**Plunger dial indicator, 10 mm range**

**Who needs it**
- Machinists, toolmakers and inspectors who check run-out, align work on a machine or compare parts with gauge blocks.
- They want a mechanical gauge that shows a plunger's movement on a round dial, with no battery.

**Reading**
- Range 10 mm, 0.01 mm a division. Whole millimetres are shown too.
- Division lines at least 1.25 mm apart, centre to centre.
- The same reading from either direction within 0.005 mm.
- Zero can be set anywhere round the dial and locked.

**Forces**
- Measuring force below 2 N; the tip follows the work in any attitude.
- Survives a thumb's full push, 100 N, on the plunger or on the rear.
- Letting the plunger snap out from full travel must not shift the reading.

**Fit**
- Stem 8 h6 to DIN 878, for holders of 8 H7 up to 12 mm deep.
- Takes standard screw-in tips: M2.5 x 0.45, male thread up to 5 mm long.

**Size and mass**
- At most 65 mm wide, 120 mm long and 30 mm deep, over everything that sticks out.
- At most 150 g, since it often hangs on a light stand arm.

**Environment**
- Indoor workshop: dust, fine chips and a little oil mist. No immersion.

**Business**
- 20,000 a year.
- A middle-priced instrument: cost matters, but not ahead of a trustworthy reading.
- Processes and suppliers are open.

## Design

**What one turn of the hand should mean**

Everything follows from 0.01 mm a division and lines 1.25 mm apart. If the hand turns once in 2 mm, the dial needs 200 lines, and at 1.25 mm each they need a radius of 40 mm. That is an 80 mm dial, and I have 65 mm. One turn a millimetre needs 100 lines. I put the short ones between radii of 23.5 and 25.6 mm, where they stand 1.48 mm apart at their inner ends. Every fifth line is longer.

Whole millimetres then need a second hand that turns once in 10 mm.

**From rack to hand**

A rack on the plunger could drive the main hand's shaft directly, but a pinion that turns once a millimetre has a pitch diameter of 1/π = 0.32 mm, thinner than any shaft I can put a hand on. So I use two stages. The rack has a pitch of 0.625 mm and turns 16 teeth once in 10 mm. A wheel of 100 teeth on that shaft drives a centre pinion of 10. The first shaft already turns at the right speed for the small hand, so the hand sits on it and needs no train of its own.

Clearance between teeth would spoil the reading on reversal. A second, identical wheel therefore meshes with the centre pinion, and a hairspring always urges it back toward rest. The spring is phosphor bronze strip, 0.1 by 0.6 mm and about 203 mm long. Loaded by half a turn, it gives 110,000 × 0.00005 × 3.14 / 203 = 0.09 N mm, and 0.27 N mm at full stroke. The stroke opens the coils, so they don't rub.

Both wheels lie in one plane, which keeps the gauge shallow. Their axes are 19.89 mm apart and their tips 19.42 mm across, so they pass with 0.48 mm between them. This needs fine teeth. At module 0.3, the finest hob in our shop, each wheel would be over 30 mm across, and two side by side would leave less than 2 mm a side for case and bezel within 65 mm. I take module 0.19 and buy finer hobs for wheels and pinions, of the kind watchmakers use. They suit 20,000 sets a year; pot broaches would pay only at far larger numbers.

**A plunger that mustn't wobble**

Side play at the rack reads as travel, through its 20 degree flanks. The plunger is 4.49 mm hardened 420 stainless steel, lapped to 0.008 mm of play, which reads as 0.008 × tan 20° = 0.003 mm at worst. It bears only at the outer ends of the stem and the top bush, on lands of 8 and 3 mm. The bores between are relieved to 4.7 mm, clear of the press fits.

A pin screwed sideways into the plunger runs in a slotted brass guide, so the rack can't turn away from its pinion. The same pin takes the return spring. A compression coil round the plunger would need room for its closed coils beyond the stroke; a tension spring beside it needs none. Mine has 29 coils of 0.2 mm wire and pulls with about 0.5 N at rest and 1.1 N at the end.

The pin's hexagonal collar is also the inward stop: it meets the top bush after 10.8 mm. The slot has 0.8 mm to spare at each end, so the guide never takes the blow. At 100 N the pin's thread core sees 100 / 1.8 = 56 MPa in shear. The bush meets the collar about 1.05 mm out from where the thread is held, which adds up to 100 × 1.05 / 0.34 = 310 MPa in bending. Cold-headed 304 stainless steel of class A2-70 yields at 450 MPa and should stand that, but it needs a test. The push tries to drive the bush out of the case, but its 0.03 mm press fit should hold about 0.1 × 78 MPa × π × 7 × 6.1 = 1,000 N. Outward, the cap lands on a rubber ring over a steel washer.

**Case and movement**

The case is a ring of aluminium 6061, turned from tube, with a volume of about 12,500 mm³. It weighs 34 g; in brass it would weigh 106 g and take the gauge past 150 g. Both plunger bores are reamed in one pass. The back is a 1 mm aluminium disc.

The movement is built on a 2 mm brass plate in a recess in the case's front. The low bridge carries the centre and take-up shafts in front of the plunger; the high bridge carries the rack pinion beside and behind it. Plate and bridges are stamped, and their pivot holes are reamed in matched jigs.

The mesh with the rack must be adjustable, and must open so that the hairspring can be loaded. The plate's screw slots let it swing 4 degrees one way, which takes the pinion 0.29 mm clear of the rack's teeth, and 1 degree the other way, past the nominal mesh.

**A bezel that turns, holds and comes off**

The outer dial is keyed to the bezel by a tab. Three radial screws could hold the bezel, but its rear band is 1.1 mm thick and gives an M1.6 thread only three turns. I use a wire ring in the case's groove instead, with six bulges that spring into a groove in the bezel. The bezel turns all round and pulls off for service, at an estimated 50 N. A wave washer under the dial gives a steady drag.

To lock it, a knurled screw pulls down a small hardened shoe. Its heel stands in the case, and its toe presses on the bezel's rear band.

The hands are painted aluminium, each staked to a brass hub that is pushed onto a 0.72 mm seat behind a slight taper. The slotted screws, the ball and the rubber ring are bought.

**Order of assembly**

1. Press stem and bush into the case and lap them in line.
2. Fit plunger, guide pin, washer, rubber ring, cap and contact point.
3. Build the movement on its plate, put it in swung clear, load the hairspring and swing it into mesh.
4. Fit guide and return spring, set the mesh and tighten the plate.
5. Fit the bezel ring, dials, wave washer and hands, then the bezel, crystal and its ring.
6. Fit the lock and the back, and check against a micrometer head in both directions.

**Check against the brief**

- *Range and division:* met. The stroke is 10.8 mm, or about 10.57 mm if a corner of the pin's collar faces the bush. Zero lies 0.17 mm in, so 10 mm remains. The train gives one turn a millimetre by tooth count. The small hand shows whole millimetres on ten lines, which still need figures.
- *Line spacing:* met, 1.48 mm at the narrowest against 1.25.
- *Same reading within 0.005 mm:* to be tested. Side play uses up to 0.003 mm, and play and friction in the pivots may add to it. Pitch error from hardening the rack is the same in both directions, so it doesn't count here, but it shows at the final check.
- *Zero and lock:* the bezel turns all round; the shoe's grip is to be tested.
- *Measuring force:* the plunger group weighs about 13 g, and the hairspring adds 0.05 to 0.17 N at the rack. Tip down at full stroke gives 1.08 + 0.17 + 0.13 = 1.4 N, below 2 N. Tip up at rest leaves 0.51 + 0.05 − 0.13 = 0.43 N, less friction. That is the thin end: a dirty plunger or a weak spring may make the tip slow to follow. To be tested.
- *100 N push:* the bush's press fit and the back hold by calculation. Under a thumb pad 10 mm wide, the back sees 6 × 100 / (4π) × (1.33 × ln(21/5) + 1) = 139 MPa and yields at 160 or more; it bows at most 0.34 mm, with 1.4 mm free inside. The pin is highly stressed, and the whole path is to be tested.
- *Snap-out:* to be tested. I estimate that a hub holds 8 N mm and that the release asks about 4.
- *Stem:* met for size and length, with 16.1 mm of parallel stem beyond the bezel's rim. The lapped land begins 9.7 mm below the rim, so a 12 mm holder covers 2.3 mm of it even when set high. Whether a hard clamp then pinches the plunger is to be tested.
- *Tips:* met, M2.5 tapped 6 mm deep for threads of up to 5 mm.
- *Size:* met, 58.6 mm wide, 104.2 mm long at any travel and 24.1 mm deep over the screw heads, within 65, 120 and 30.
- *Mass:* met, about 130 g against 150: case 34, main plate 34, plunger group 13, bezel 10 and the rest about 40.
- *Dust and oil mist:* to be tested. There are only close fits and no gasket, and the plunger runs dry.
- *Cost:* not costed; parts and assembly must be priced at 20,000 a year.

Two weak spots remain. The gauge isn't shockproof: a sharp blow on the tip loads the fine teeth with the train's inertia, and what they can bear has to be worked out before release. And the dials carry lines but no figures, so zero looks like any other long line until figures are printed; both dials' artwork must be completed with them.

design.py (build123d, millimetres) builds the pieces and their assembly, and ends with product, the parts list, where each made piece names the folder of its shop programs. Its other words: bodies: what moves as one, the first standing still; joins: how the copies of a body hold; joints: a tree, each at 0 in the pose drawn; after: joints that move first; holds_by: the pair that keeps a setting, or hand, or load; stops: copies that meet at the end of a range; couples: gears, screws, belts and cables; springs: their two ends; order: each copy with the way it comes from, and how far; show: about six seconds of the product at work; stands: false if it is held, hung or bolted down; mounted: what a wall, door or bench holds; comes_out: pulls right out; in_place: wound, tied or threaded where it sits; yearly: how many are made in a year; spec: the ratings, loads, sizes and flows of such a product; turn: leaves its place by turning. Part 1 of 2:

FILE: design.py
from math import acos, atan2, cos, degrees, pi, radians, sin, sqrt, tan

from build123d import *

# Gauge frame: x to the right, y up the plunger, z out of the dial; z = 0 is the plunger's axis.
# Turned outlines are lists of (diameter, z).

CENTRE = 67  # dial axis above the tip of the ball
RANGE, STROKE = 10, 10.8
REST_ANGLE = 60  # the main hand and the dial's zero, anticlockwise from the top
PRE_TRAVEL = REST_ANGLE / 360  # one turn of the hand is 1 mm
PLAY, TIGHT, SNUG = 0.015, 0.03, 0.02  # clearance of pivots and spigots; interference of firm and of light press fits
EDGE = 0.2  # broken edges
PITCH = {1.6: 0.35, 2: 0.4, 2.5: 0.45, 3: 0.5}  # ISO coarse threads

# Dials and hands
DIAL_Z, DIAL_HOLE = 10.8, 33.2
DIAL_D, DIAL_T = 52.4, 0.5
TAB_D, NOTCH_D = 1.3, 1.5  # the tab that keys the outer dial to the bezel
TICKS, TICK_OUT, TICK_SHORT, TICK_LONG = 100, 25.6, 23.5, 22.4
TICK_W, TICK_ANGLE = 0.25, 60  # V grooves
TICK_DEEP = TICK_W / 2 / tan(radians(TICK_ANGLE / 2))
INNER_D, INNER_T, INNER_HOLE = 37, 0.8, 2
COUNTER_R, COUNTER_TICK = 5.1, 0.8
HAND_T, HAND_HOLE, HAND_Z, SMALL_HAND_Z = 0.2, 1.9, 11.8, 10.6
MAIN_HAND = [(-9.7, 0), (-8.8, 0.75), (-7.3, 0.33), (0, 0.55), (19, 0.25), (20.5, 0.13), (24.7, 0.1)]  # (along, half width)
SMALL_HAND = [(-3.4, 0), (-2.9, 0.42), (-2.2, 0.27), (0, 0.45), (4.7, 0.1)]
MAIN_EYE, SMALL_EYE = 3, 2.6
HUB_D, SMALL_HUB_D, HUB_T, HUB_BORE = 3.5, 2.6, 0.55, 0.7
STAKE_D, STAKE_T, RIVET_D, PIPE_D, PIPE_L = 2.6, 0.25, 1.8, 1.3, 1  # the thin pipe behind the hand grips the arbor
HUB_GRIP, HUB_LEAD, HUB_TAPER = 0.3, 1.2, 1 / 20  # the arbor's end: a short seat on a shoulder, and a taper that leads onto it

# Main plate, bridges and pillars
PLATE_FRONT, PLATE_T, PLATE_D, PLATE_PLAY = 9.2, 2, 51, 0.2
PLATE_REAR = PLATE_FRONT - PLATE_T
SCREW, SCREW_FREE = 1.6, 1.8
PLATE_SCREW_R, PLATE_SCREW_ANGLES, SWING = 22.6, (0, 120, 240), 4
BRIDGE_T, LOW_Z, HIGH_Z = 1, 4, -2.6  # the bridges' front faces
BRIDGE_EYE, PIVOT_EYE = 2.4, 1.7
LOW_PILLARS, HIGH_PILLARS = [(4.3, 0), (-15, 5)], [(-11, -0.8), (-15.4, -9.5)]
PILLAR_D, PEG_D, PEG_L, PILLAR_TAP = 3.5, 2.5, 1.9, 3.6
STEADY_L = 0.8  # each pillar's spigot, which locates the bridge in a reamed hole

# Train: the rack drives 16 teeth, 100 on that shaft drive 10, and these drive 100
RACK_PITCH, RACK_GAPS, RACK_TEETH, RACK_SHIFT = 0.625, range(-20, 4), 16, 0.2
RACK_MODULE = RACK_PITCH / pi
MODULE, WHEEL_TEETH, CENTRE_TEETH, CENTRE_SHIFT = 0.19, 100, 10, 0.5
WHEEL_ADDENDUM, CENTRE_ADDENDUM, DEDENDUM = 1.1, 0.9, 1.35  # in modules: a contact ratio of 1.43, and a land on the pinion's tips
PRESSURE, BACKLASH = 20, 0.03  # the backlash comes off rack and wheels, and the hairspring takes it up
MESH = MODULE * ((WHEEL_TEETH + CENTRE_TEETH) / 2 + CENTRE_SHIFT)
COUNTER_X = -3.5
COUNTER = (COUNTER_X, -sqrt(MESH**2 - COUNTER_X**2))  # rack pinion and small hand
TAKE_UP = (COUNTER_X, -COUNTER[1])
RACK_LINE = COUNTER_X + RACK_MODULE * (RACK_TEETH / 2 + RACK_SHIFT)
WHEEL_Z, WHEEL_T, WHEEL_BORE = 4.5, 0.8, 3
WINDOWS, WINDOW_D, WINDOW_R = 5, 4.5, 5.2
PIVOT_HOLE, OIL_SINK, END_SHAKE = 1, 2.6, 0.1
PIVOT = PIVOT_HOLE - PLAY
RACK_FACE, CENTRE_FACE = (-1.5, WHEEL_Z), (4.3, 5.6)
BODY_D, COLLAR_D, LEAD = 1.4, 3.6, 0.3  # LEAD: the length of the cone before each seat
COLLET_D, COLLET_L, COLLET_Z, COLLET_SEAT = 3.6, 1.2, WHEEL_Z + WHEEL_T + LEAD, BODY_D + 0.02
HAIR_T, HAIR_W, HAIR_PITCH, HAIR_TURNS, HAIR_PRELOAD = 0.1, 0.6, 0.7, 7, 180  # the stroke opens the coils, so they never touch
HOOK_R, HOOK_L, SLIT_W = 0.3, 0.6, 0.2  # the hairspring's inner end; the slits in collet and stud before they are staked shut
HAIR_Z, HAIR_RADII = COLLET_Z + COLLET_L / 2, [COLLET_D / 2 + HOOK_R + k * HAIR_PITCH / 2 for k in range(2 * HAIR_TURNS)]
HAIR_ANGLE, HAIR_TAIL = 123, 9.5  # the tail leads out to the stud, which stands clear of the wheel's rim
STUD_D, STUD_Z = 3, 5.5
STUD = tuple(Vector(TAKE_UP) + Vector(HAIR_RADII[0] + HAIR_TURNS * HAIR_PITCH, HAIR_TAIL).rotate(Axis.Z, HAIR_ANGLE))[:2]

# Case and back
CASE_D = 55
CASE_BORE, CASE_BACK, CASE_STEP, CASE_BEVEL, CASE_TAP = 42, -6, 5, (1, 1.5), 4.6
SOCKET_D, SPOT_D, SPOT_R = 7, 8.4, 27.1  # the seats of stem and top bush
BACK_D, BACK_T, BACK_SCREW, BACK_SCREW_R, BACK_SCREW_ANGLES = 52.6, 1, 2, 23.6, (60, 180, 300)

# Bezel and crystal
BEZEL_D, BEZEL_FRONT, BEZEL_FACE_D = 58.6, 16, 56.4
BEZEL_BORE, SKIRT_D, BEZEL_REAR = 54, 56.2, CASE_STEP + 0.1
SPIGOT_D = BEZEL_BORE - 0.1
BEZEL_KNURL, BEZEL_FLUTES, FLUTE_DEEP = (8.3, 14.5), 220, 0.25
WINDOW, CRYSTAL_SEAT = 51.6, 55.2
CRYSTAL_Z, CRYSTAL_T, CRYSTAL_RISE = 13.3, 1.2, 1
DIAL_SEAT, DIAL_SEAT_Z = DIAL_D + 0.2, DIAL_Z - DIAL_T + 0.1
FRONT_WIRE, FRONT_RING_R, FRONT_GAP, FRONT_GAP_ANGLE = 1, 27.35, 1.5, -19
FRONT_RAMP, FRONT_ROOM = 45, 0.1  # the ring springs out under a sloped wall, which wedges it down on the crystal
REAR_WIRE, REAR_RING_R, REAR_GAP, REAR_RING_Z, GROOVE_W = 0.7, 26.95, 6, 6.9, 0.8
BULGES, REAR_RAMP, BEZEL_MOUTH = 6, 30, (55.2, 1)  # the bezel snaps on and off over the ring's bulges with about 50 N
WAVE_D, WAVE_HOLE, WAVE_T, WAVE_GAP, WAVE_FOLD, WAVE_ANGLES = 52.4, 48.6, 0.3, 1.5, 16, (0, 120, 240)
RING_FREE, BULGE_FREE, WAVE_FREE = 60, 2, 5  # degrees by which crystal ring, bulges and waves spring beyond where they sit
WAVE_SLOPE = degrees(atan2(DIAL_Z - DIAL_T - PLATE_FRONT - WAVE_T, WAVE_D / 2 - WAVE_FOLD))

# Stem, plunger and their ends, measured along the plunger from the dial's axis
STEM_D, STEM_END, STEM_NOSE = 8, -47, (7.3, 1.6)  # 8 h6 to DIN 878, for a holder of 8 H7
SLIDE_D, SLIDE_PLAY = 4.5, 0.008  # a lapped fit, since side play at the rack reads as travel
PLUNGER_D = SLIDE_D - SLIDE_PLAY
RELIEF_D, STEM_LAND, BUSH_LAND = 4.7, 8, 3  # the plunger bears only at the outer ends, clear of the press fits
BUSH_D, BUSH_TOP, BUSH_CONE = 8, 30.4, (6, 0.5)
WASHER_D, WASHER_T, CUSHION_D, CORD = 8, 0.5, 4.47, 1.78  # O-ring AS568-008
POINT_L, POINT_D, POINT_COLLAR, POINT_CONE, POINT_FLUTES, BALL_D, BALL_OUT = 7.5, 5.1, 2.3, (4.2, 3.1), 22, 2.5, 0.65
LIP_L, LIP_T = 0.4, 0.1  # the lip that is rolled over the ball
PLUNGER_LOW, PLUNGER_TOP = POINT_L - CENTRE, BUSH_TOP + WASHER_T + CORD
TIP_THREAD, TIP_THREAD_L, TIP_TAP = 2.5, 4.5, 6  # M2.5 contact thread to DIN 878
CAP_D, CAP_H, CAP_CONE, CAP_FLUTES = 7, 3.6, 0.9, 24

# Guide and return spring
PIN_Y, PIN_D, PIN_THREAD_L, PIN_AF, PIN_COLLAR, PIN_END = 3, 2, 3.6, 3, 1.5, 9
PIN_MOUTH = (2.2, 0.5)  # a counterbore for the thread's run-out, so that the collar seats
BUSH_NOSE, BUSH_LOW = 6.5, PIN_Y + PIN_AF / 2 + STROKE  # the inward stop
GUIDE_X, GUIDE_T, GUIDE_BEND, GUIDE_TOP, GUIDE_TOE, GUIDE_SLOT = 7.5, 1.2, 1.2, -3, 15.6, PIN_D + 0.04
GUIDE_L, GUIDE_SPARE, GUIDE_CORNER, GUIDE_SCREWS = 34, 0.8, 5.5, [(13, -7), (13, 7)]
SPRING_X, SPRING_D, SPRING_WIRE, SPRING_COILS, SPRING_FREE = 5.4, 2.4, 0.2, 29, 10.2  # it pulls with 0.5 to 1.1 N
ANCHOR_Y, ANCHOR_D, ANCHOR_L, ANCHOR_PEG, NECK_D, NECK_W = -15, 2.2, 3.2, 1.6, 1.6, 0.8
SPRING_ENDS = (ANCHOR_Y - (NECK_D + SPRING_WIRE) / 2, PIN_Y + (NECK_D + SPRING_WIRE) / 2)

# Bezel lock
LOCK_ANGLE, LOCK_Z = 47.5, 3
LOCK_THREAD, LOCK_L = 3, 6
KNOB_D, KNOB_H, KNOB_EDGE = 8.6, 4.6, 0.4
KNURL_STARTS, KNURL_LEAD, KNURL_DEEP, KNURL_ANGLE = 32, 32, 0.3, 105  # two sets of V grooves, right- and left-handed
SHOE_T, SHOE_W, SHOE_HOLE, SHOE_TOE, SHOE_CORNER = 0.8, 5.8, 3.2, 4.8, 2
SHOE_HEEL, SHOE_BEND, HEEL_W, HEEL_L, HEEL_HOLE = 5, 1.2, 3.2, 2.8, 3.5
KNOB_R = SKIRT_D / 2 + SHOE_T
HEEL_FLOOR = SKIRT_D / 2 - HEEL_L

UP = (Align.CENTER, Align.CENTER, Align.MIN)
DOWN = (Align.CENTER, Align.CENTER, Align.MAX)


def polar(radius, angle):
    return radius * cos(radians(angle)), radius * sin(radians(angle))


def half_section(outline):
    with BuildSketch(Plane.XZ) as section:
        Polygon(*[(d / 2, z) for d, z in outline], align=None)
    return section.sketch


def radial(angle, radius, z=0):
    """A place on the case's rim: z points outward, x toward the dial."""
    return Location(Plane((*polar(radius, angle), z), x_dir=(0, 0, 1), z_dir=(*polar(1, angle), 0)))


def tapped(d, depth):
    """A blind thread below z = 0, with the tap drill's hole and point beyond it."""
    core, floor = d - PITCH[d], -depth - 2 * PITCH[d]
    with BuildPart() as hole:
        revolve(half_section([(0, 0), (d, 0), (d, -depth), (core, -depth), (core, floor), (0, floor - 0.3 * core)]), Axis.Z)
    return hole.part


def stud(d, length):
    """Outline of a thread that hangs from a shoulder at z = 0, from its tip up to its relief."""
    p = PITCH[d]
    return [(d - 1.4 * p, -length), (d, -length + 0.7 * p), (d, -2.5 * p), (d - 1.4 * p, -2.5 * p), (d - 1.4 * p, 0)]


def gear(module, teeth, shift=0, addendum=1, backlash=0):
    """Involute teeth, the first one on +x."""
    pitch, slope = module * teeth / 2, radians(PRESSURE)
    base, root, tip = pitch * cos(slope), pitch + (shift - DEDENDUM) * module, pitch + (shift + addendum) * module
    thick = module * (pi / 2 + 2 * shift * tan(slope)) - backlash

    def half(r):
        a = acos(min(1, base / r))
        return degrees(thick / 2 / pitch + tan(slope) - slope - tan(a) + a)

    foot = max(root, base)
    flank = [foot + (tip - foot) * (k / 4)**1.5 for k in range(5)]
    with BuildLine() as tooth:
        for side in (-1, 1):
            points = [polar(r, side * half(r)) for r in flank]
            ThreePointArc(*points[:3])
            ThreePointArc(*points[2:])
            if root < base:
                Line(polar(root, side * half(root)), points[0])
        ThreePointArc(*[polar(tip, side * half(tip)) for side in (-1, 0, 1)])
        Line(polar(root, half(root)), polar(root, 360 / teeth - half(root)))
    with BuildSketch() as outline:
        make_face([Rot(0, 0, 360 * k / teeth) * edge for k in range(teeth) for edge in tooth.edges()])
    return outline.sketch


def flute_corners(d, count):
    """The corners of a straight knurl's section."""
    return [polar(d / 2 - FLUTE_DEEP * (k % 2), 180 * k / count) for k in range(2 * count)]


def flutes(d, count):
    with BuildSketch() as section:
        Polygon(*flute_corners(d, count), align=None)
    return section.sketch


# Housing

CASE_OUT = [(SPIGOT_D - 0.6, PLATE_FRONT), (SPIGOT_D, PLATE_FRONT - 0.3), (SPIGOT_D, CASE_STEP), (CASE_D, CASE_STEP)]
CASE_REAR = [(CASE_D - 2 * CASE_BEVEL[0], CASE_BACK), (CASE_D, CASE_BACK + CASE_BEVEL[1])]
CASE_IN = [(PLATE_D, PLATE_FRONT), (PLATE_D, PLATE_REAR), (CASE_BORE, PLATE_REAR), (CASE_BORE, CASE_BACK)]
CASE_GROOVE = (SPIGOT_D - 2 * GROOVE_W, REAR_RING_Z + REAR_WIRE / 2 - GROOVE_W)  # floor diameter, rear wall


def make_case():
    with BuildPart() as case:
        revolve(half_section(CASE_OUT + CASE_REAR[::-1] + CASE_IN[::-1]), Axis.Z)
        with BuildSketch(Plane.XY.offset(CASE_GROOVE[1])):
            Circle(CASE_D / 2)
            Circle(CASE_GROOVE[0] / 2, mode=Mode.SUBTRACT)
        extrude(amount=GROOVE_W, mode=Mode.SUBTRACT)
        with Locations(radial(90, SPOT_R), radial(270, SPOT_R)):
            Cylinder(SPOT_D / 2, 1, align=UP, mode=Mode.SUBTRACT)
            Hole(SOCKET_D / 2, CASE_D - CASE_BORE)
        with Locations(radial(LOCK_ANGLE, CASE_D / 2, LOCK_Z)):
            Hole(LOCK_THREAD / 2, CASE_D - CASE_BORE)
        with Locations(radial(LOCK_ANGLE, HEEL_FLOOR, LOCK_Z - SHOE_HEEL)):
            Cylinder(HEEL_HOLE / 2, HEEL_L, align=UP, mode=Mode.SUBTRACT)
        with Locations([(*polar(PLATE_SCREW_R, a), PLATE_REAR) for a in PLATE_SCREW_ANGLES]):
            add(tapped(SCREW, CASE_TAP), mode=Mode.SUBTRACT)
        with Locations([Pos(*polar(BACK_SCREW_R, a), CASE_BACK) * Rot(180, 0, 0) for a in BACK_SCREW_ANGLES]):
            add(tapped(BACK_SCREW, CASE_TAP), mode=Mode.SUBTRACT)
    return case.part


def make_back():
    with BuildPart() as back:
        Cylinder(BACK_D / 2, BACK_T, align=UP)
        with Locations([polar(BACK_SCREW_R, a) for a in BACK_SCREW_ANGLES]):
            Hole(BACK_SCREW / 2 + 0.1)
    return back.part


SPIGOT = SOCKET_D + TIGHT
STEM_OUT = [(SPIGOT - 0.4, -CASE_BORE / 2), (SPIGOT, -CASE_BORE / 2 - 0.6), (SPIGOT, -SPOT_R), (STEM_D, -SPOT_R),
            (STEM_D, STEM_END + STEM_NOSE[1]), (STEM_NOSE[0], STEM_END)]
BUSH_OUT = [(BUSH_NOSE, BUSH_LOW), (BUSH_NOSE, CASE_BORE / 2 - 0.6), (SPIGOT, CASE_BORE / 2), (SPIGOT, SPOT_R),
            (BUSH_D, SPOT_R), (BUSH_D, BUSH_TOP - BUSH_CONE[1]), (BUSH_CONE[0], BUSH_TOP)]


def sleeve(outline, land):
    """The outline runs from the inner end to the outer; land is where the relief ends and the bearing begins."""
    inner, outer = outline[0][1], outline[-1][1]
    with BuildPart() as bearing:
        revolve(half_section([(RELIEF_D, inner), *outline, (SLIDE_D, outer), (SLIDE_D, land), (RELIEF_D, land)]), Axis.Z)
    return bearing.part


def make_stem():
    return sleeve(STEM_OUT, STEM_END + STEM_LAND)


def make_top_bush():
    return sleeve(BUSH_OUT, BUSH_TOP - BUSH_LAND)


# Plunger group

# The room that is cut away for the rack, as (x, z)
RACK_GAP = [(RACK_LINE + deep * RACK_MODULE, side * (RACK_PITCH / 4 + BACKLASH / 2 - deep * RACK_MODULE * tan(radians(PRESSURE))))
            for side, deep in ((-1, -1), (-1, DEDENDUM), (1, DEDENDUM), (1, -1))]
RACK_EDGE = [(x, COUNTER[1] + k * RACK_PITCH + z) for k in RACK_GAPS for x, z in RACK_GAP]
RACK_CUT = [(-2 * SLIDE_D, RACK_EDGE[0][1]), *RACK_EDGE, (-2 * SLIDE_D, RACK_EDGE[-1][1])]


def make_plunger():
    with BuildPart() as plunger:
        with Locations((0, 0, PLUNGER_LOW)):
            Cylinder(PLUNGER_D / 2, PLUNGER_TOP - PLUNGER_LOW, align=UP)
        chamfer(plunger.edges().filter_by(GeomType.CIRCLE), EDGE)
        with BuildSketch(Plane.XZ):
            Polygon(*RACK_CUT, align=None)
        extrude(amount=SLIDE_D, both=True, mode=Mode.SUBTRACT)
        with Locations(Pos(PLUNGER_D / 2, 0, PIN_Y) * Rot(0, 90, 0)):
            CounterBoreHole(PIN_D / 2, PIN_MOUTH[0] / 2, PIN_MOUTH[1])
        with Locations(Pos(0, 0, PLUNGER_TOP), Pos(0, 0, PLUNGER_LOW) * Rot(180, 0, 0)):
            add(tapped(TIP_THREAD, TIP_TAP), mode=Mode.SUBTRACT)
    return plunger.part


POINT_NOSE = [(POINT_CONE[0], POINT_COLLAR), (POINT_CONE[1], POINT_L - BALL_OUT - LIP_L)]
BALL_SEAT = POINT_L - BALL_D / 2 * (1 + 1 / sin(radians(59)))  # the drill's point, on which the ball bears


def make_contact_point(crimped=True):
    mouth = 2 * sqrt(BALL_OUT * (BALL_D - BALL_OUT)) if crimped else BALL_D
    with BuildPart() as point:
        extrude(flutes(POINT_D, POINT_FLUTES), POINT_COLLAR, dir=(0, 0, 1))
        lip = [(mouth + 2 * LIP_T, POINT_L - BALL_OUT), (mouth, POINT_L - BALL_OUT), (BALL_D, POINT_NOSE[1][1])]
        socket = [(BALL_D, BALL_SEAT + 0.3 * BALL_D), (0, BALL_SEAT)]
        revolve(half_section([(0, -TIP_THREAD_L), *stud(TIP_THREAD, TIP_THREAD_L), *POINT_NOSE, *lip, *socket]), Axis.Z)
    return point.part


CAP_OUT = [(CAP_D, 0), (CAP_D, CAP_H), (0, CAP_H + CAP_CONE)]


def make_washer():
    with BuildPart() as washer:
        Cylinder(WASHER_D / 2, WASHER_T, align=UP)
        Hole(RELIEF_D / 2)
    return washer.part


def make_top_cap():
    with BuildPart() as cap:
        revolve(half_section([(0, -TIP_THREAD_L), *stud(TIP_THREAD, TIP_THREAD_L), *CAP_OUT]), Axis.Z)
        extrude(flutes(CAP_D, CAP_FLUTES), 2 * POINT_L, both=True, mode=Mode.INTERSECT)
    return cap.part


PIN_L, PIN_NECK = PIN_END - PLUNGER_D / 2, SPRING_X - PLUNGER_D / 2


def neck(d, z):
    """The groove that takes a hook of the return spring."""
    return [(d, z - NECK_W / 2), (NECK_D, z - NECK_W / 2), (NECK_D, z + NECK_W / 2), (d, z + NECK_W / 2)]


def make_guide_pin():
    with BuildPart() as pin:
        revolve(half_section([(0, -PIN_THREAD_L), (PIN_D - 0.5, -PIN_THREAD_L), (PIN_D, 0.25 - PIN_THREAD_L), *neck(PIN_D, PIN_NECK),
                              (PIN_D, PIN_L - EDGE), (PIN_D - 2 * EDGE, PIN_L), (0, PIN_L)]), Axis.Z)
        with BuildSketch():
            RegularPolygon(PIN_AF / 2, 6, major_radius=False)
        extrude(amount=PIN_COLLAR)
    return pin.part


def make_guide():
    """Its foot lies on z = 0, the main plate's rear face."""
    with BuildPart() as guide:
        with BuildSketch(Plane.XZ) as section:
            Polygon((GUIDE_X, 0), (GUIDE_X, GUIDE_TOP - PLATE_REAR), (GUIDE_X + GUIDE_T, GUIDE_TOP - PLATE_REAR),
                    (GUIDE_X + GUIDE_T, -GUIDE_T), (GUIDE_TOE, -GUIDE_T), (GUIDE_TOE, 0), align=None)
            fillet(section.vertices().sort_by_distance((GUIDE_X, 0, 0))[0], GUIDE_BEND + GUIDE_T)
            fillet(section.vertices().sort_by_distance((GUIDE_X + GUIDE_T, -GUIDE_T, 0))[0], GUIDE_BEND)
        extrude(amount=GUIDE_L / 2, both=True)
        chamfer(guide.edges().filter_by(Axis.Z).group_by(Axis.X)[-1], GUIDE_CORNER)
        fillet(guide.edges().filter_by(Axis.X).group_by(Axis.Z)[0] + guide.edges().filter_by(Axis.Z).group_by(Axis.X)[-1], GUIDE_T)
        with BuildSketch(Plane.YZ):
            with Locations((PIN_Y + STROKE / 2, -PLATE_REAR)):
                SlotCenterToCenter(STROKE + 2 * GUIDE_SPARE, GUIDE_SLOT)
            with Locations((ANCHOR_Y, -PLATE_REAR)):
                Circle(ANCHOR_PEG / 2)
        extrude(amount=GUIDE_TOE, mode=Mode.SUBTRACT)
        with Locations(GUIDE_SCREWS):
            Hole(SCREW_FREE / 2, 2 * GUIDE_T)
    return guide.part


ANCHOR_NECK = GUIDE_X - SPRING_X
ANCHOR_OUT = [(ANCHOR_PEG - EDGE, -GUIDE_T), (ANCHOR_PEG + TIGHT, 0.1 - GUIDE_T), (ANCHOR_PEG + TIGHT, 0), (ANCHOR_D, 0)]

def make_spring_anchor():
    with BuildPart() as anchor:
        revolve(half_section([(0, -GUIDE_T), *ANCHOR_OUT, *neck(ANCHOR_D, ANCHOR_NECK), (ANCHOR_D, ANCHOR_L), (0, ANCHOR_L)]), Axis.Z)
    return anchor.part


def make_return_spring():
    length, loop = SPRING_ENDS[1] - SPRING_ENDS[0], (SPRING_D - SPRING_WIRE) / 2
    with BuildPart() as spring:
        with Locations((0, 0, length / 2)):
            Cylinder(SPRING_D / 2, length - 4 * loop)
            Hole(SPRING_D / 2 - SPRING_WIRE, length)
        with Locations((0, 0, loop), (0, 0, length - loop)):
            Torus(loop, SPRING_WIRE / 2, rotation=(90, 0, 0))
        with Locations((0, 0, 2 * loop), (0, 0, length - 2 * loop)):
            Box(2 * loop, SPRING_WIRE / 2, SPRING_WIRE / 2)
    return spring.part


# Movement

PEG_OUT = [(PEG_D + TIGHT, PLATE_REAR), (PEG_D + TIGHT, PLATE_REAR + PEG_L - EDGE), (PEG_D - EDGE, PLATE_REAR + PEG_L)]


def steady(end):
    """Outline of a pillar's spigot, from its tip to the shoulder that carries the bridge."""
    return [(PEG_D - EDGE, end - STEADY_L), (PEG_D - PLAY, end - STEADY_L + EDGE / 2), (PEG_D - PLAY, end), (PILLAR_D, end)]


def pillar(end):
    with BuildPart() as post:
        revolve(half_section([(0, end - STEADY_L), *steady(end), (PILLAR_D, PLATE_REAR), *PEG_OUT, (0, PLATE_REAR + PEG_L)]), Axis.Z)
        with Locations(Pos(0, 0, end - STEADY_L) * Rot(180, 0, 0)):
            add(tapped(SCREW, STEADY_L + PILLAR_TAP), mode=Mode.SUBTRACT)
    return post.part


def make_low_pillar():
    return pillar(LOW_Z)


def make_high_pillar():
    return pillar(HIGH_Z)


PIVOTS, PEGS = [(0, 0), COUNTER, TAKE_UP], [*LOW_PILLARS, *HIGH_PILLARS, STUD]
# With its screws slack, the plate swings clockwise until the pinion is clear of the rack
PLATE_SLOTS = [[polar(PLATE_SCREW_R, a + turn) for turn in (-1, SWING)] for a in PLATE_SCREW_ANGLES]


def make_main_plate():
    with BuildPart() as plate:
        with BuildSketch():
            Circle((PLATE_D - PLATE_PLAY) / 2)
            for start, end in PLATE_SLOTS:
                SlotCenterPoint((Vector(start) + Vector(end)) / 2, end, SCREW_FREE, mode=Mode.SUBTRACT)
        extrude(amount=PLATE_T)
        with Locations(PEGS):
            Hole(PEG_D / 2)
        with Locations(GUIDE_SCREWS):
            Hole(SCREW / 2)
        with Locations([(*p, PLATE_T) for p in PIVOTS]):
            CounterSinkHole(PIVOT_HOLE / 2, OIL_SINK / 2, counter_sink_angle=90)
    return plate.part


def bridge(pillars, pivots):
    with BuildPart() as plate:
        with BuildSketch():
            with Locations(pillars):
                Circle(BRIDGE_EYE)
            with Locations(pivots):
                Circle(PIVOT_EYE)
            make_hull()
        extrude(amount=BRIDGE_T)
        with Locations(pillars):
            Hole(PEG_D / 2)
        with Locations(pivots):
            Hole(PIVOT_HOLE / 2)
    return plate.part


def make_low_bridge():
    return bridge(LOW_PILLARS, [(0, 0), TAKE_UP])


def make_high_bridge():
    return bridge(HIGH_PILLARS, [COUNTER])


SHOULDER = PLATE_REAR - END_SHAKE
WHEEL_SEAT = [(WHEEL_BORE + TIGHT, WHEEL_Z), (WHEEL_BORE + TIGHT, WHEEL_Z + WHEEL_T), (WHEEL_BORE - 0.1, COLLET_Z)]


def rear_pivot(bridge_z):
    end, foot = bridge_z - BRIDGE_T, bridge_z + END_SHAKE
    return [(PIVOT - EDGE, end), (PIVOT, end + EDGE / 2), (PIVOT, foot), (BODY_D, foot)]


def hand_pivot(hand_z):
    """The front pivot runs on to the shoulder on which the hand's hub seats."""
    seat, foot = HUB_BORE + SNUG, hand_z - PIPE_L
    return [(BODY_D, SHOULDER), (PIVOT, SHOULDER), (PIVOT, foot), (seat, foot), (seat, foot + HUB_GRIP),
            (seat - HUB_LEAD * HUB_TAPER, foot + HUB_GRIP + HUB_LEAD)]


# Each arbor: its rear end, the diameter of its teeth or collar, its front end
RACK_ARBOR = ([*rear_pivot(HIGH_Z), (BODY_D, RACK_FACE[0])], RACK_MODULE * (RACK_TEETH + 2 * RACK_SHIFT + 2),
              [*WHEEL_SEAT, (BODY_D, COLLET_Z), *hand_pivot(SMALL_HAND_Z)])
CENTRE_ARBOR = ([*rear_pivot(LOW_Z), (BODY_D, CENTRE_FACE[0])], MODULE * (CENTRE_TEETH + 2 * CENTRE_SHIFT + 2 * CENTRE_ADDENDUM),
                [(BODY_D, CENTRE_FACE[1]), *hand_pivot(HAND_Z)])
TAKE_UP_ARBOR = (rear_pivot(LOW_Z), COLLAR_D,
                 [*WHEEL_SEAT, (COLLET_SEAT, COLLET_Z), (COLLET_SEAT, SHOULDER - LEAD), (BODY_D - 0.1, SHOULDER), (PIVOT, SHOULDER),
                  (PIVOT, PLATE_FRONT - LEAD - EDGE), (PIVOT - EDGE, PLATE_FRONT - LEAD)])


def rack_pinion_teeth():
    return gear(RACK_MODULE, RACK_TEETH, RACK_SHIFT)


def centre_teeth():
    return gear(MODULE, CENTRE_TEETH, CENTRE_SHIFT, CENTRE_ADDENDUM)


def wheel_teeth():
    return gear(MODULE, WHEEL_TEETH, addendum=WHEEL_ADDENDUM, backlash=BACKLASH)


def arbor(rear, d, front, teeth=None):
    d += EDGE * bool(teeth)
    with BuildPart() as shaft:
        revolve(half_section([(0, rear[0][1]), *rear, (d, rear[-1][1]), (d, front[0][1]), *front, (0, front[-1][1])]), Axis.Z)
        if teeth:
            extrude(teeth, BEZEL_FRONT, both=True, mode=Mode.INTERSECT)
    return shaft.part


def make_rack_pinion():  # the teeth run on through the wheel's seat, where their stubs bite into its bore
    return arbor(*RACK_ARBOR, rack_pinion_teeth())


def make_centre_pinion():
    return arbor(*CENTRE_ARBOR, centre_teeth())


def make_take_up_arbor():
    return arbor(*TAKE_UP_ARBOR)


def make_wheel():
    with BuildPart() as wheel:
        extrude(wheel_teeth(), WHEEL_T, dir=(0, 0, 1))
        Hole(WHEEL_BORE / 2)
        with PolarLocations(WINDOW_R, WINDOWS):
            Hole(WINDOW_D / 2)
    return wheel.part


HOOK_TIP = (COLLET_D / 2 - HOOK_L, -HOOK_R)


def make_collet(staked=True):
    """The slit in its rim is staked shut round the hairspring's inner end."""
    with BuildPart() as collet:
        Cylinder(COLLET_D / 2, COLLET_L, align=UP)
        Hole(BODY_D / 2)
        with Locations((COLLET_D / 2, -HOOK_R, COLLET_L / 2)):
            Box(2 * HOOK_L, *((HAIR_T, HAIR_W) if staked else (SLIT_W, COLLET_L)), mode=Mode.SUBTRACT)
    return collet.part


def make_hairspring_stud(staked=True):
    """The slit across its end is staked shut round the hairspring's tail."""
    with BuildPart() as post:
        revolve(half_section([(0, STUD_Z), (STUD_D, STUD_Z), (STUD_D, PLATE_REAR), *PEG_OUT, (0, PLATE_REAR + PEG_L)]), Axis.Z)
        with Locations((0, 0, HAIR_Z + HAIR_W / 2)):
            Box(*((HAIR_T, STUD_D, HAIR_W) if staked else (SLIT_W, STUD_D, STUD_D)), align=DOWN, mode=Mode.SUBTRACT)
    return post.part


def make_hairspring():
    """Half turns of rising radius, from the hook in the collet to the tail in the stud."""
    with BuildPart() as spring:
        with BuildLine() as path:
            hook = Line(HOOK_TIP, Vector(HOOK_TIP) + (HOOK_L, 0))
            arc = JernArc(hook @ 1, hook % 1, HOOK_R, 90)
            for radius in HAIR_RADII:
                arc = JernArc(arc @ 1, arc % 1, radius, 180)
            Line(arc @ 1, arc @ 1 + (0, HAIR_TAIL + STUD_D / 2))
        with BuildSketch(Plane.YZ.offset(HOOK_TIP[0])):
            with Locations((HOOK_TIP[1], 0)):
                Rectangle(HAIR_T, HAIR_W)
        sweep(path=path.wire())
    return spring.part


# Display

def ticks(count, inner, outer):
    """Evenly spaced V grooves under z = 0, the first on +y."""
    with BuildPart() as groove:
        with BuildSketch():
            with Locations((0, (inner + outer) / 2)):
                SlotCenterToCenter(outer - inner, TICK_W, rotation=90)
        extrude(amount=0.01 - TICK_DEEP, taper=TICK_ANGLE / 2)
    return [Rot(0, 0, 360 * k / count) * groove.part for k in range(count)]


def make_outer_dial():
    with BuildPart() as dial:
        with BuildSketch():
            Circle(DIAL_D / 2)
            with Locations((0, -DIAL_D / 2)):
                Circle(TAB_D / 2)
            Circle(DIAL_HOLE / 2, mode=Mode.SUBTRACT)
        extrude(amount=DIAL_T)
        with Locations((0, 0, DIAL_T)):
            add(ticks(TICKS // 5, TICK_LONG, TICK_OUT), mode=Mode.SUBTRACT)
            add([tick for k, tick in enumerate(ticks(TICKS, TICK_SHORT, TICK_OUT)) if k % 5], mode=Mode.SUBTRACT)
    return dial.part


def make_inner_dial():
    with BuildPart() as dial:
        Cylinder(INNER_D / 2, INNER_T, align=UP)
        with Locations((0, 0), COUNTER):
            Hole(INNER_HOLE / 2)
        with Locations((*COUNTER, INNER_T)):
            add(ticks(RANGE, COUNTER_R - COUNTER_TICK, COUNTER_R - TICK_W / 4), mode=Mode.SUBTRACT)
        vee = [(2 * COUNTER_R - TICK_W, 0), (2 * COUNTER_R + TICK_W, 0), (2 * COUNTER_R, -TICK_DEEP)]
        revolve(Pos(*COUNTER, INNER_T) * half_section(vee), Axis((*COUNTER, 0), (0, 0, 1)), mode=Mode.SUBTRACT)
    return dial.part


def make_wave_washer():
    with BuildPart() as washer:
        Cylinder(WAVE_D / 2, WAVE_T, align=UP)
        for angle in WAVE_ANGLES:
            with Locations(Rot(0, 0, angle) * Pos(WAVE_FOLD, 0, 0)):
                Box(WAVE_D, WAVE_D, 1, align=(Align.MIN, Align.CENTER, Align.CENTER), mode=Mode.SUBTRACT)
            with BuildSketch(Plane.XZ.rotated((0, 0, angle))):
                rise = WAVE_FOLD * tan(radians(WAVE_SLOPE))
                Polygon((WAVE_FOLD, 0), (2 * WAVE_FOLD, rise), (2 * WAVE_FOLD, rise + WAVE_T), (WAVE_FOLD, WAVE_T), align=None)
            extrude(amount=sqrt(WAVE_D**2 / 4 - WAVE_FOLD**2) + 0.5, both=True)
        Cylinder(WAVE_D / 2, WAVE_D, mode=Mode.INTERSECT)
        Hole(WAVE_HOLE / 2)
        Box(WAVE_D, WAVE_GAP, 1, align=(Align.MAX, Align.CENTER, Align.CENTER), mode=Mode.SUBTRACT)
    return washer.part


def hand(blade, eye):
    with BuildPart() as pointer:
        with BuildSketch():
            Polygon(*[(x, -w) for x, w in blade], *blade[:0:-1], align=None)
            Circle(eye / 2)
            Circle(HAND_HOLE / 2, mode=Mode.SUBTRACT)
        extrude(amount=HAND_T)
    return pointer.part


def make_main_hand():  # light, so that its inertia spares the teeth at the stops
    return hand(MAIN_HAND, MAIN_EYE)


def make_small_hand():
    return hand(SMALL_HAND, SMALL_EYE)


# The hub's tail before it is staked
HUB_TAIL = round((STAKE_T * (STAKE_D**2 - PIPE_D**2) + HAND_T * (HAND_HOLE**2 - RIVET_D**2)) / (RIVET_D**2 - PIPE_D**2), 1)


def hub(d, staked=True):
    """The hand lies on z = 0, under the flange."""
    with BuildPart() as collet:
        with Locations((0, 0, HAND_T)):
            Cylinder(d / 2, HUB_T, align=UP)
        chamfer(collet.edges().sort_by(Axis.Z)[-1], EDGE)
        Cylinder((HAND_HOLE if staked else RIVET_D) / 2, HAND_T, align=UP)
        Cylinder((STAKE_D if staked else RIVET_D) / 2, STAKE_T if staked else HUB_TAIL, align=DOWN)
        Cylinder(PIPE_D / 2, PIPE_L, align=DOWN)
        Hole(HUB_BORE / 2)
    return collet.part


def make_main_hub():
    return hub(HUB_D)


def make_small_hub():
    return hub(SMALL_HUB_D)


# Bezel

FRONT_RING_Z = CRYSTAL_Z + CRYSTAL_T + FRONT_WIRE / 2
BEZEL_OUT = [(BEZEL_FACE_D, BEZEL_FRONT), (BEZEL_D, BEZEL_KNURL[1] - FLUTE_DEEP), (BEZEL_D, BEZEL_KNURL[0] + EDGE),
             (BEZEL_D - 2 * EDGE, BEZEL_KNURL[0]), (SKIRT_D, BEZEL_KNURL[0]), (SKIRT_D, BEZEL_REAR)]
BEZEL_IN_FRONT = [(CRYSTAL_SEAT, BEZEL_FRONT), (CRYSTAL_SEAT, CRYSTAL_Z), (WINDOW, CRYSTAL_Z), (WINDOW, DIAL_Z)]
BEZEL_IN_REAR = [(BEZEL_MOUTH[0], BEZEL_REAR), (BEZEL_BORE, BEZEL_REAR + BEZEL_MOUTH[1]), (BEZEL_BORE, DIAL_SEAT_Z),
                 (DIAL_SEAT, DIAL_SEAT_Z), (DIAL_SEAT, DIAL_Z)]


def ramped_groove(wire, radius, z, room, ramp, way):
    """Outline of a groove round a wire ring. The wall on the side way slopes at ramp to the axis, and touches the wire."""
    floor = 2 * (radius + room) + wire
    corner = z + way * (wire / 2 * tan(radians(ramp / 2)) - room / tan(radians(ramp)))
    mouth = floor - 2 * wire
    return [(mouth, corner - way * GROOVE_W), (floor, corner - way * GROOVE_W), (floor, corner), (mouth, corner + way * wire / tan(radians(ramp)))]


FRONT_GROOVE = ramped_groove(FRONT_WIRE, FRONT_RING_R, FRONT_RING_Z, FRONT_ROOM, FRONT_RAMP, 1)
REAR_GROOVE = ramped_groove(REAR_WIRE, REAR_RING_R, REAR_RING_Z, 0, REAR_RAMP, -1)


def make_bezel():
    with BuildPart() as bezel:
        revolve(half_section(BEZEL_OUT + BEZEL_IN_REAR + BEZEL_IN_FRONT[::-1]), Axis.Z)
        for groove in (FRONT_GROOVE, REAR_GROOVE):
            revolve(half_section(groove), Axis.Z, mode=Mode.SUBTRACT)
        with Locations((0, -DIAL_D / 2, DIAL_Z)):
            Cylinder(NOTCH_D / 2, DIAL_T, align=DOWN, mode=Mode.SUBTRACT)
        extrude(flutes(BEZEL_D, BEZEL_FLUTES), BEZEL_FRONT, dir=(0, 0, 1), mode=Mode.INTERSECT)
    return bezel.part


def make_crystal():
    rim, dome = CRYSTAL_SEAT / 2 - 0.1, WINDOW / 2
    with BuildPart() as crystal:
        with BuildSketch(Plane.XZ):
            with BuildLine():
                for z in (0, CRYSTAL_T):
                    TangentArc((0, z + CRYSTAL_RISE), (dome, z), tangent=(1, 0))
                Polyline((dome, 0), (rim, 0), (rim - 0.02, CRYSTAL_T), (dome, CRYSTAL_T))
                Line((0, CRYSTAL_RISE), (0, CRYSTAL_RISE + CRYSTAL_T))
            make_face()
        revolve(axis=Axis.Z)
    return crystal.part


def make_crystal_ring():
    with BuildPart() as ring:
        with BuildSketch(Plane.XZ):
            with Locations((FRONT_RING_R, 0)):
                Circle(FRONT_WIRE / 2)
        revolve(axis=Axis.Z, revolution_arc=360 - FRONT_GAP)
    return ring.part


# The bezel ring: flat arcs that lie on the floor of the case's groove, and tight ones that bulge into the bezel's
RING_LOW, RING_TURN = (CASE_GROOVE[0] + REAR_WIRE) / 2, 180 / BULGES
RING_OFFSET = (REAR_RING_R - RING_LOW) / (2 - 2 * cos(radians(RING_TURN / 2)))  # of each arc's centre from the axis
FLAT_R, BULGE_R = RING_LOW + RING_OFFSET, REAR_RING_R - RING_OFFSET
RING_END = (FLAT_R, (RING_TURN - REAR_GAP) / 2)
RING_ARCS = [RING_END, *[(FLAT_R if k % 2 else BULGE_R, RING_TURN) for k in range(2 * BULGES - 1)], RING_END]  # (radius, degrees)
RING_START, RING_HEADING = tuple(Vector(polar(FLAT_R, REAR_GAP / 2)) - (RING_OFFSET, 0))[:2], polar(1, 90 + REAR_GAP / 2)


def make_bezel_ring():
    with BuildPart() as ring:
        with BuildLine() as path:
            start, heading = RING_START, RING_HEADING
            for radius, turn in RING_ARCS:
                arc = JernArc(start, heading, radius, turn)
                start, heading = arc @ 1, arc % 1
        with BuildSketch(Plane(RING_START, z_dir=RING_HEADING)):
            Circle(REAR_WIRE / 2)
        sweep(path=path.wire())
    return ring.part


KNOB_OUT = [(KNOB_D - 2 * KNOB_EDGE, 0), (KNOB_D, KNOB_EDGE), (KNOB_D, KNOB_H - KNOB_EDGE), (KNOB_D - 2 * KNOB_EDGE, KNOB_H)]


def make_lock_screw():
    with BuildPart() as screw:
        revolve(half_section([(0, -LOCK_L), *stud(LOCK_THREAD, LOCK_L), *KNOB_OUT, (0, KNOB_H)]), Axis.Z)
        deep = KNURL_DEEP + 0.03
        half = 360 * deep * tan(radians(KNURL_ANGLE / 2)) / KNURL_LEAD
        with BuildSketch(mode=Mode.PRIVATE) as grooves:
            Circle(KNOB_D)
            Polygon(*[polar(KNOB_D / 2 - KNURL_DEEP + deep * abs(side), 360 * k / KNURL_STARTS + side * half)
                      for k in range(KNURL_STARTS) for side in (-1, 0, 1)], align=None, mode=Mode.SUBTRACT)
        for way in (1, -1):
            add(Solid.extrude_linear_with_rotation(grooves.face(), (0, 0, 0), (0, 0, KNOB_H), way * 360 * KNOB_H / KNURL_LEAD), mode=Mode.SUBTRACT)
    return screw.part


def make_clamp_shoe():
    """Its toe, on +x, lies on z = 0; its heel is bent down into a hole in the case."""
    back, knee = -SHOE_HEEL - SHOE_T / 2, -SHOE_HEEL + SHOE_T / 2
    with BuildPart() as shoe:
        with BuildSketch(Plane.XZ) as section:
            Polygon((0, 0), (0, SHOE_T), (back, SHOE_T), (back, -HEEL_L), (knee, -HEEL_L), (knee, 0), align=None)
            fillet(section.vertices().sort_by_distance((back, SHOE_T, 0))[0], SHOE_BEND + SHOE_T)
            fillet(section.vertices().sort_by_distance((knee, 0, 0))[0], SHOE_BEND)
        extrude(amount=HEEL_W / 2, both=True)
        with BuildSketch():
            with Locations(((SHOE_TOE - SHOE_W / 2) / 2, 0)):
                RectangleRounded(SHOE_TOE + SHOE_W / 2, SHOE_W, SHOE_CORNER)
        extrude(amount=SHOE_T)
        Hole(SHOE_HOLE / 2)
    return shoe.part


# Bought parts

SCREWS = {"Plate screw": ("spectacle screw", SCREW, 6, 2.5, 0.9), "Bridge screw": ("pan head screw ISO 1580", SCREW, 4, 3.2, 1),
          "Guide screw": ("spectacle screw", SCREW, 3, 2.5, 0.9), "Back screw": ("spectacle screw", BACK_SCREW, 5, 3, 1.1)}


def make_screw(d, length, head, high):
    with BuildPart() as screw:
        Cylinder(head / 2, high, align=UP)
        fillet(screw.edges().sort_by(Axis.Z)[-1], 0.3)
        with Locations((0, 0, high)):
            Box(head, d / 4, high, mode=Mode.SUBTRACT)
        Cylinder(d / 2, length, align=DOWN)
        chamfer(screw.edges().sort_by(Axis.Z)[0], EDGE)
    return screw.part


def make_o_ring():
    with BuildPart() as ring:
        Torus((CUSHION_D + CORD) / 2, CORD / 2)
    return ring.part

def make_ball():
    with BuildPart() as ball:
        Sphere(BALL_D / 2)
    return ball.part


GAUGE = Pos(0, 0, CENTRE) * Rot(90, 0, 0)
FLIP = Rot(180, 0, 0)
COUNTER_ANGLE = degrees(atan2(COUNTER[1], COUNTER[0]))


def at(place=(0, 0), z=0, turn=0):
    return GAUGE * Pos(*place, z) * Rot(0, 0, turn)


def along(y):
    return Pos(0, 0, CENTRE + y)


def meshed(angle):
    """The turn that brings a wheel at this angle into mesh with the centre pinion."""
    return angle + 180 + (180 - (COUNTER_ANGLE - angle) * CENTRE_TEETH) / WHEEL_TEETH


if __name__ == "__main__":
    screws = {name: make_screw(*size) for name, (kind, *size) in SCREWS.items()}
    wheel, low_pillar, high_pillar = make_wheel(), make_low_pillar(), make_high_pillar()
    assembly = Compound(children=[
        at() * make_case(),  # Case-1
        at(z=CASE_BACK - BACK_T) * make_back(),  # Back-1
        *[at(polar(BACK_SCREW_R, a), CASE_BACK - BACK_T) * FLIP * screws["Back screw"] for a in BACK_SCREW_ANGLES],  # Back screw
        along(0) * make_stem(),  # Stem-1
        along(0) * make_top_bush(),  # Top bush-1
        along(0) * make_plunger(),  # Plunger-1
        along(PLUNGER_LOW) * FLIP * make_contact_point(),  # Contact point-1
        along(BALL_D / 2 - CENTRE) * make_ball(),  # Ball-1
        along(BUSH_TOP) * make_washer(),  # Washer-1
        along(PLUNGER_TOP - CORD / 2) * make_o_ring(),  # Cushion ring-1
        along(PLUNGER_TOP) * make_top_cap(),  # Top cap-1
        GAUGE * Pos(0, PIN_Y) * radial(0, PLUNGER_D / 2) * make_guide_pin(),  # Guide pin-1
        at(z=PLATE_REAR) * make_guide(),  # Guide-1
        *[at(p, PLATE_REAR - GUIDE_T) * FLIP * screws["Guide screw"] for p in GUIDE_SCREWS],  # Guide screw
        Pos(SPRING_X, 0) * along(SPRING_ENDS[0]) * Rot(0, 0, 90) * make_return_spring(),  # Return spring-1
        at((GUIDE_X, ANCHOR_Y)) * radial(180, 0) * make_spring_anchor(),  # Spring anchor-1
        at(z=PLATE_REAR) * make_main_plate(),  # Main plate-1
        *[at(polar(PLATE_SCREW_R, a), PLATE_FRONT) * screws["Plate screw"] for a in PLATE_SCREW_ANGLES],  # Plate screw
        *[at(p) * low_pillar for p in LOW_PILLARS],  # Low pillar
        *[at(p) * high_pillar for p in HIGH_PILLARS],  # High pillar
        at(z=LOW_Z - BRIDGE_T) * make_low_bridge(),  # Low bridge-1
        at(z=HIGH_Z - BRIDGE_T) * make_high_bridge(),  # High bridge-1
        *[at(p, LOW_Z - BRIDGE_T) * FLIP * screws["Bridge screw"] for p in LOW_PILLARS],  # Bridge screw
        *[at(p, HIGH_Z - BRIDGE_T) * FLIP * screws["Bridge screw"] for p in HIGH_PILLARS],  # Bridge screw
        at(COUNTER) * make_rack_pinion(),  # Rack pinion-1
        at(turn=COUNTER_ANGLE) * make_centre_pinion(),  # Centre pinion-1
        at(TAKE_UP) * make_take_up_arbor(),  # Take-up arbor-1
        at(COUNTER, WHEEL_Z, meshed(COUNTER_ANGLE)) * wheel,  # Wheel-1
        at(TAKE_UP, WHEEL_Z, meshed(-COUNTER_ANGLE)) * wheel,  # Wheel-2
        at(TAKE_UP, COLLET_Z, HAIR_ANGLE) * make_collet(),  # Collet-1
        at(TAKE_UP, HAIR_Z, HAIR_ANGLE) * make_hairspring(),  # Hairspring-1
        at(STUD, turn=HAIR_ANGLE) * make_hairspring_stud(),  # Hairspring stud-1
        at(z=PLATE_FRONT) * make_inner_dial(),  # Inner dial-1
        at(z=PLATE_FRONT) * make_wave_washer(),  # Wave washer-1
        at(z=DIAL_Z - DIAL_T, turn=REST_ANGLE) * make_outer_dial(),  # Outer dial-1
        at(z=HAND_Z, turn=90 + REST_ANGLE) * make_main_hand(),  # Main hand-1
        at(z=HAND_Z) * make_main_hub(),  # Main hub-1
        at(COUNTER, SMALL_HAND_Z, 90) * make_small_hand(),  # Small hand-1
        at(COUNTER, SMALL_HAND_Z) * make_small_hub(),  # Small hub-1
        at(turn=REST_ANGLE) * make_bezel(),  # Bezel-1
        at(z=REAR_RING_Z) * make_bezel_ring(),  # Bezel ring-1
        at(z=CRYSTAL_Z) * make_crystal(),  # Crystal-1
        at(z=FRONT_RING_Z, turn=FRONT_GAP_ANGLE + FRONT_GAP / 2) * make_crystal_ring(),  # Crystal ring-1
        GAUGE * radial(LOCK_ANGLE, SKIRT_D / 2, LOCK_Z) * make_clamp_shoe(),  # Clamp shoe-1
        GAUGE * radial(LOCK_ANGLE, KNOB_R, LOCK_Z) * make_lock_screw(),  # Lock screw-1
    ])


def spot(place=(0, 0), z=0):
    """A point of the gauge frame, in the product's frame."""
    return [place[0], -z, CENTRE + place[1]]


def made(name, material, finish, **more):
    return {name: {"folder": name.lower().replace(" ", "_").replace("-", "_"), "material": material, "finish": finish, **more}}


def thread(male, d, start, end):
    return {"male": male, "d": d, "pitch": PITCH[d], "from": list(start), "to": list(end)}


def put(*copies, way, travel=30):
    return {"put": list(copies), "from": way, "travel": travel}


def copies(name, count):
    return [f"{name}-{k + 1}" for k in range(count)]


FRONT, REAR, ABOVE, BELOW = [0, -1, 0], [0, 1, 0], [0, 0, 1], [0, 0, -1]
LOCK_AXIS = [cos(radians(LOCK_ANGLE)), 0, sin(radians(LOCK_ANGLE))]
DIAL_PAINT = "#dde3ec paint"

product = {
    "name": "Dial indicator 0-10 mm x 0.01 mm",
    "yearly": 20000,
    "pieces": {
        **made("Case", "aluminium 6061-T6", "satin chrome",
               threads=[thread(False, LOCK_THREAD, (*polar(CASE_D / 2, LOCK_ANGLE), LOCK_Z), (*polar(CASE_BORE / 2, LOCK_ANGLE), LOCK_Z))]),
        **made("Back", "aluminium 5052-H32", "aluminium"),
        **made("Stem", "stainless steel 303", "stainless steel"),
        **made("Top bush", "brass C360", "nickel"),
        **made("Plunger", "stainless steel 420", "stainless steel",
               threads=[thread(False, TIP_THREAD, (0, 0, PLUNGER_TOP), (0, 0, PLUNGER_TOP - TIP_TAP)),
                        thread(False, TIP_THREAD, (0, 0, PLUNGER_LOW), (0, 0, PLUNGER_LOW + TIP_TAP)),
                        thread(False, PIN_D, (PLUNGER_D / 2, 0, PIN_Y), (-PLUNGER_D / 2, 0, PIN_Y))]),
        **made("Contact point", "brass C260", "nickel", set=True, threads=[thread(True, TIP_THREAD, (0, 0, 0), (0, 0, -TIP_THREAD_L))]),
        **made("Washer", "stainless steel 304", "stainless steel"),
        **made("Top cap", "brass C360", "nickel", threads=[thread(True, TIP_THREAD, (0, 0, 0), (0, 0, -TIP_THREAD_L))]),
        **made("Guide pin", "stainless steel 304", "stainless steel", threads=[thread(True, PIN_D, (0, 0, 0), (0, 0, -PIN_THREAD_L))]),
        **made("Guide", "brass C260", "brass"),
        **made("Return spring", "spring steel", "blackened steel"),
        **made("Spring anchor", "brass C360", "brass"),
        **made("Main plate", "brass C260", "brass"),
        **made("Low pillar", "brass C360", "brass"),
        **made("High pillar", "brass C360", "brass"),
        **made("Low bridge", "brass C260", "brass"),
        **made("High bridge", "brass C260", "brass"),
        **made("Rack pinion", "stainless steel 420", "steel"),
        **made("Centre pinion", "stainless steel 420", "steel"),
        **made("Take-up arbor", "stainless steel 420", "steel"),
        **made("Wheel", "brass C260", "brass"),
        **made("Collet", "brass C260", "brass", set=True),
        **made("Hairspring stud", "brass C260", "brass", set=True),
        **made("Hairspring", "phosphor bronze", "bronze", flexible=True),
        **made("Inner dial", "aluminium 5052-H32", DIAL_PAINT, inside="black paint"),
        **made("Outer dial", "aluminium 5052-H32", DIAL_PAINT, inside="black paint"),
        **made("Wave washer", "phosphor bronze", "bronze", flexible=True),
        **made("Main hand", "aluminium 5052-H32", "black paint"),
        **made("Small hand", "aluminium 5052-H32", "black paint"),
        **made("Main hub", "brass C260", "blackened brass", set=True),
        **made("Small hub", "brass C260", "blackened brass", set=True),
        **made("Bezel", "aluminium 6063-T6", "aluminium"),
        **made("Bezel ring", "stainless spring steel 301", "stainless steel", flexible=True),
        **made("Crystal", "acrylic", "clear"),
        **made("Crystal ring", "stainless spring steel 301", "stainless steel", flexible=True),
        **made("Clamp shoe", "stainless steel 420", "stainless steel"),
        **made("Lock screw", "brass C360", "chrome", threads=[thread(True, LOCK_THREAD, (0, 0, 0), (0, 0, -LOCK_L))]),
        **{name: {"bought": f"{kind} M{d} x {length}, head {head}, slotted, stainless", "material": "stainless steel 304",
                  "finish": "stainless steel", "grams": 0.1, "threads": [thread(True, d, (0, 0, 0), (0, 0, -length))]}
           for name, (kind, d, length, head, high) in SCREWS.items()},
        "Ball": {"bought": f"BALL {BALL_D}"},
        "Cushion ring": {"bought": f"ORING {CUSHION_D}x{CORD}", "material": "rubber NBR", "finish": "black rubber"},
    },
    "bodies": {
        "frame": ["Case-1"],
        "plunger": ["Plunger-1", "Contact point-1", "Ball-1", "Top cap-1", "Cushion ring-1", "Guide pin-1"],
        "counter": ["Rack pinion-1", "Wheel-1", "Small hub-1", "Small hand-1"],
        "pointer": ["Centre pinion-1", "Main hub-1", "Main hand-1"],
        "take-up": ["Take-up arbor-1", "Wheel-2", "Collet-1"],
        "bezel": ["Bezel-1", "Bezel ring-1", "Outer dial-1", "Crystal-1", "Crystal ring-1"],
        "lock": ["Lock screw-1"],
    },
    "joins": [
        ["Stem-1", "Case-1", "press"], ["Top bush-1", "Case-1", "press"], ["Ball-1", "Contact point-1", "crimp"],
        *[[post, "Main plate-1", "press"] for post in copies("Low pillar", 2) + copies("High pillar", 2)],
        ["Spring anchor-1", "Guide-1", "press"],
        ["Guide pin-1", "Plunger-1", "glue"],  # locking fluid in the thread
        ["Wheel-1", "Rack pinion-1", "press"], ["Wheel-2", "Take-up arbor-1", "press"],
        ["Collet-1", "Take-up arbor-1", "press"],
        ["Hairspring stud-1", "Hairspring-1", "stake"], ["Hairspring stud-1", "Main plate-1", "press"],
        ["Inner dial-1", "Main plate-1", "glue"],
        ["Crystal ring-1", "Bezel-1", "snap"],  # wound into its groove from one end
        ["Main hub-1", "Main hand-1", "stake"], ["Small hub-1", "Small hand-1", "stake"],
        ["Main hub-1", "Centre pinion-1", "press"], ["Small hub-1", "Rack pinion-1", "press"],
    ],
    "joints": [
        {"name": "plunger", "type": "slide", "on": "frame", "moves": "plunger", "at": spot(), "axis": ABOVE, "range": [0, STROKE]},
        {"name": "counter", "type": "hinge", "on": "frame", "moves": "counter", "at": spot(COUNTER), "axis": FRONT},
        {"name": "pointer", "type": "hinge", "on": "frame", "moves": "pointer", "at": spot(), "axis": FRONT},
        {"name": "take-up", "type": "hinge", "on": "frame", "moves": "take-up", "at": spot(TAKE_UP), "axis": FRONT},
        {"name": "lock", "type": "screw", "on": "frame", "moves": "lock", "at": spot(z=LOCK_Z), "axis": LOCK_AXIS,
         "pitch": PITCH[LOCK_THREAD], "range": [0, 360 * LOCK_L / PITCH[LOCK_THREAD]], "comes_out": True},
        {"name": "bezel", "type": "hinge", "on": "frame", "moves": "bezel", "at": spot(), "axis": FRONT,
         "after": {"lock": 180}, "holds_by": ["Clamp shoe-1", "Bezel-1"]},
    ],
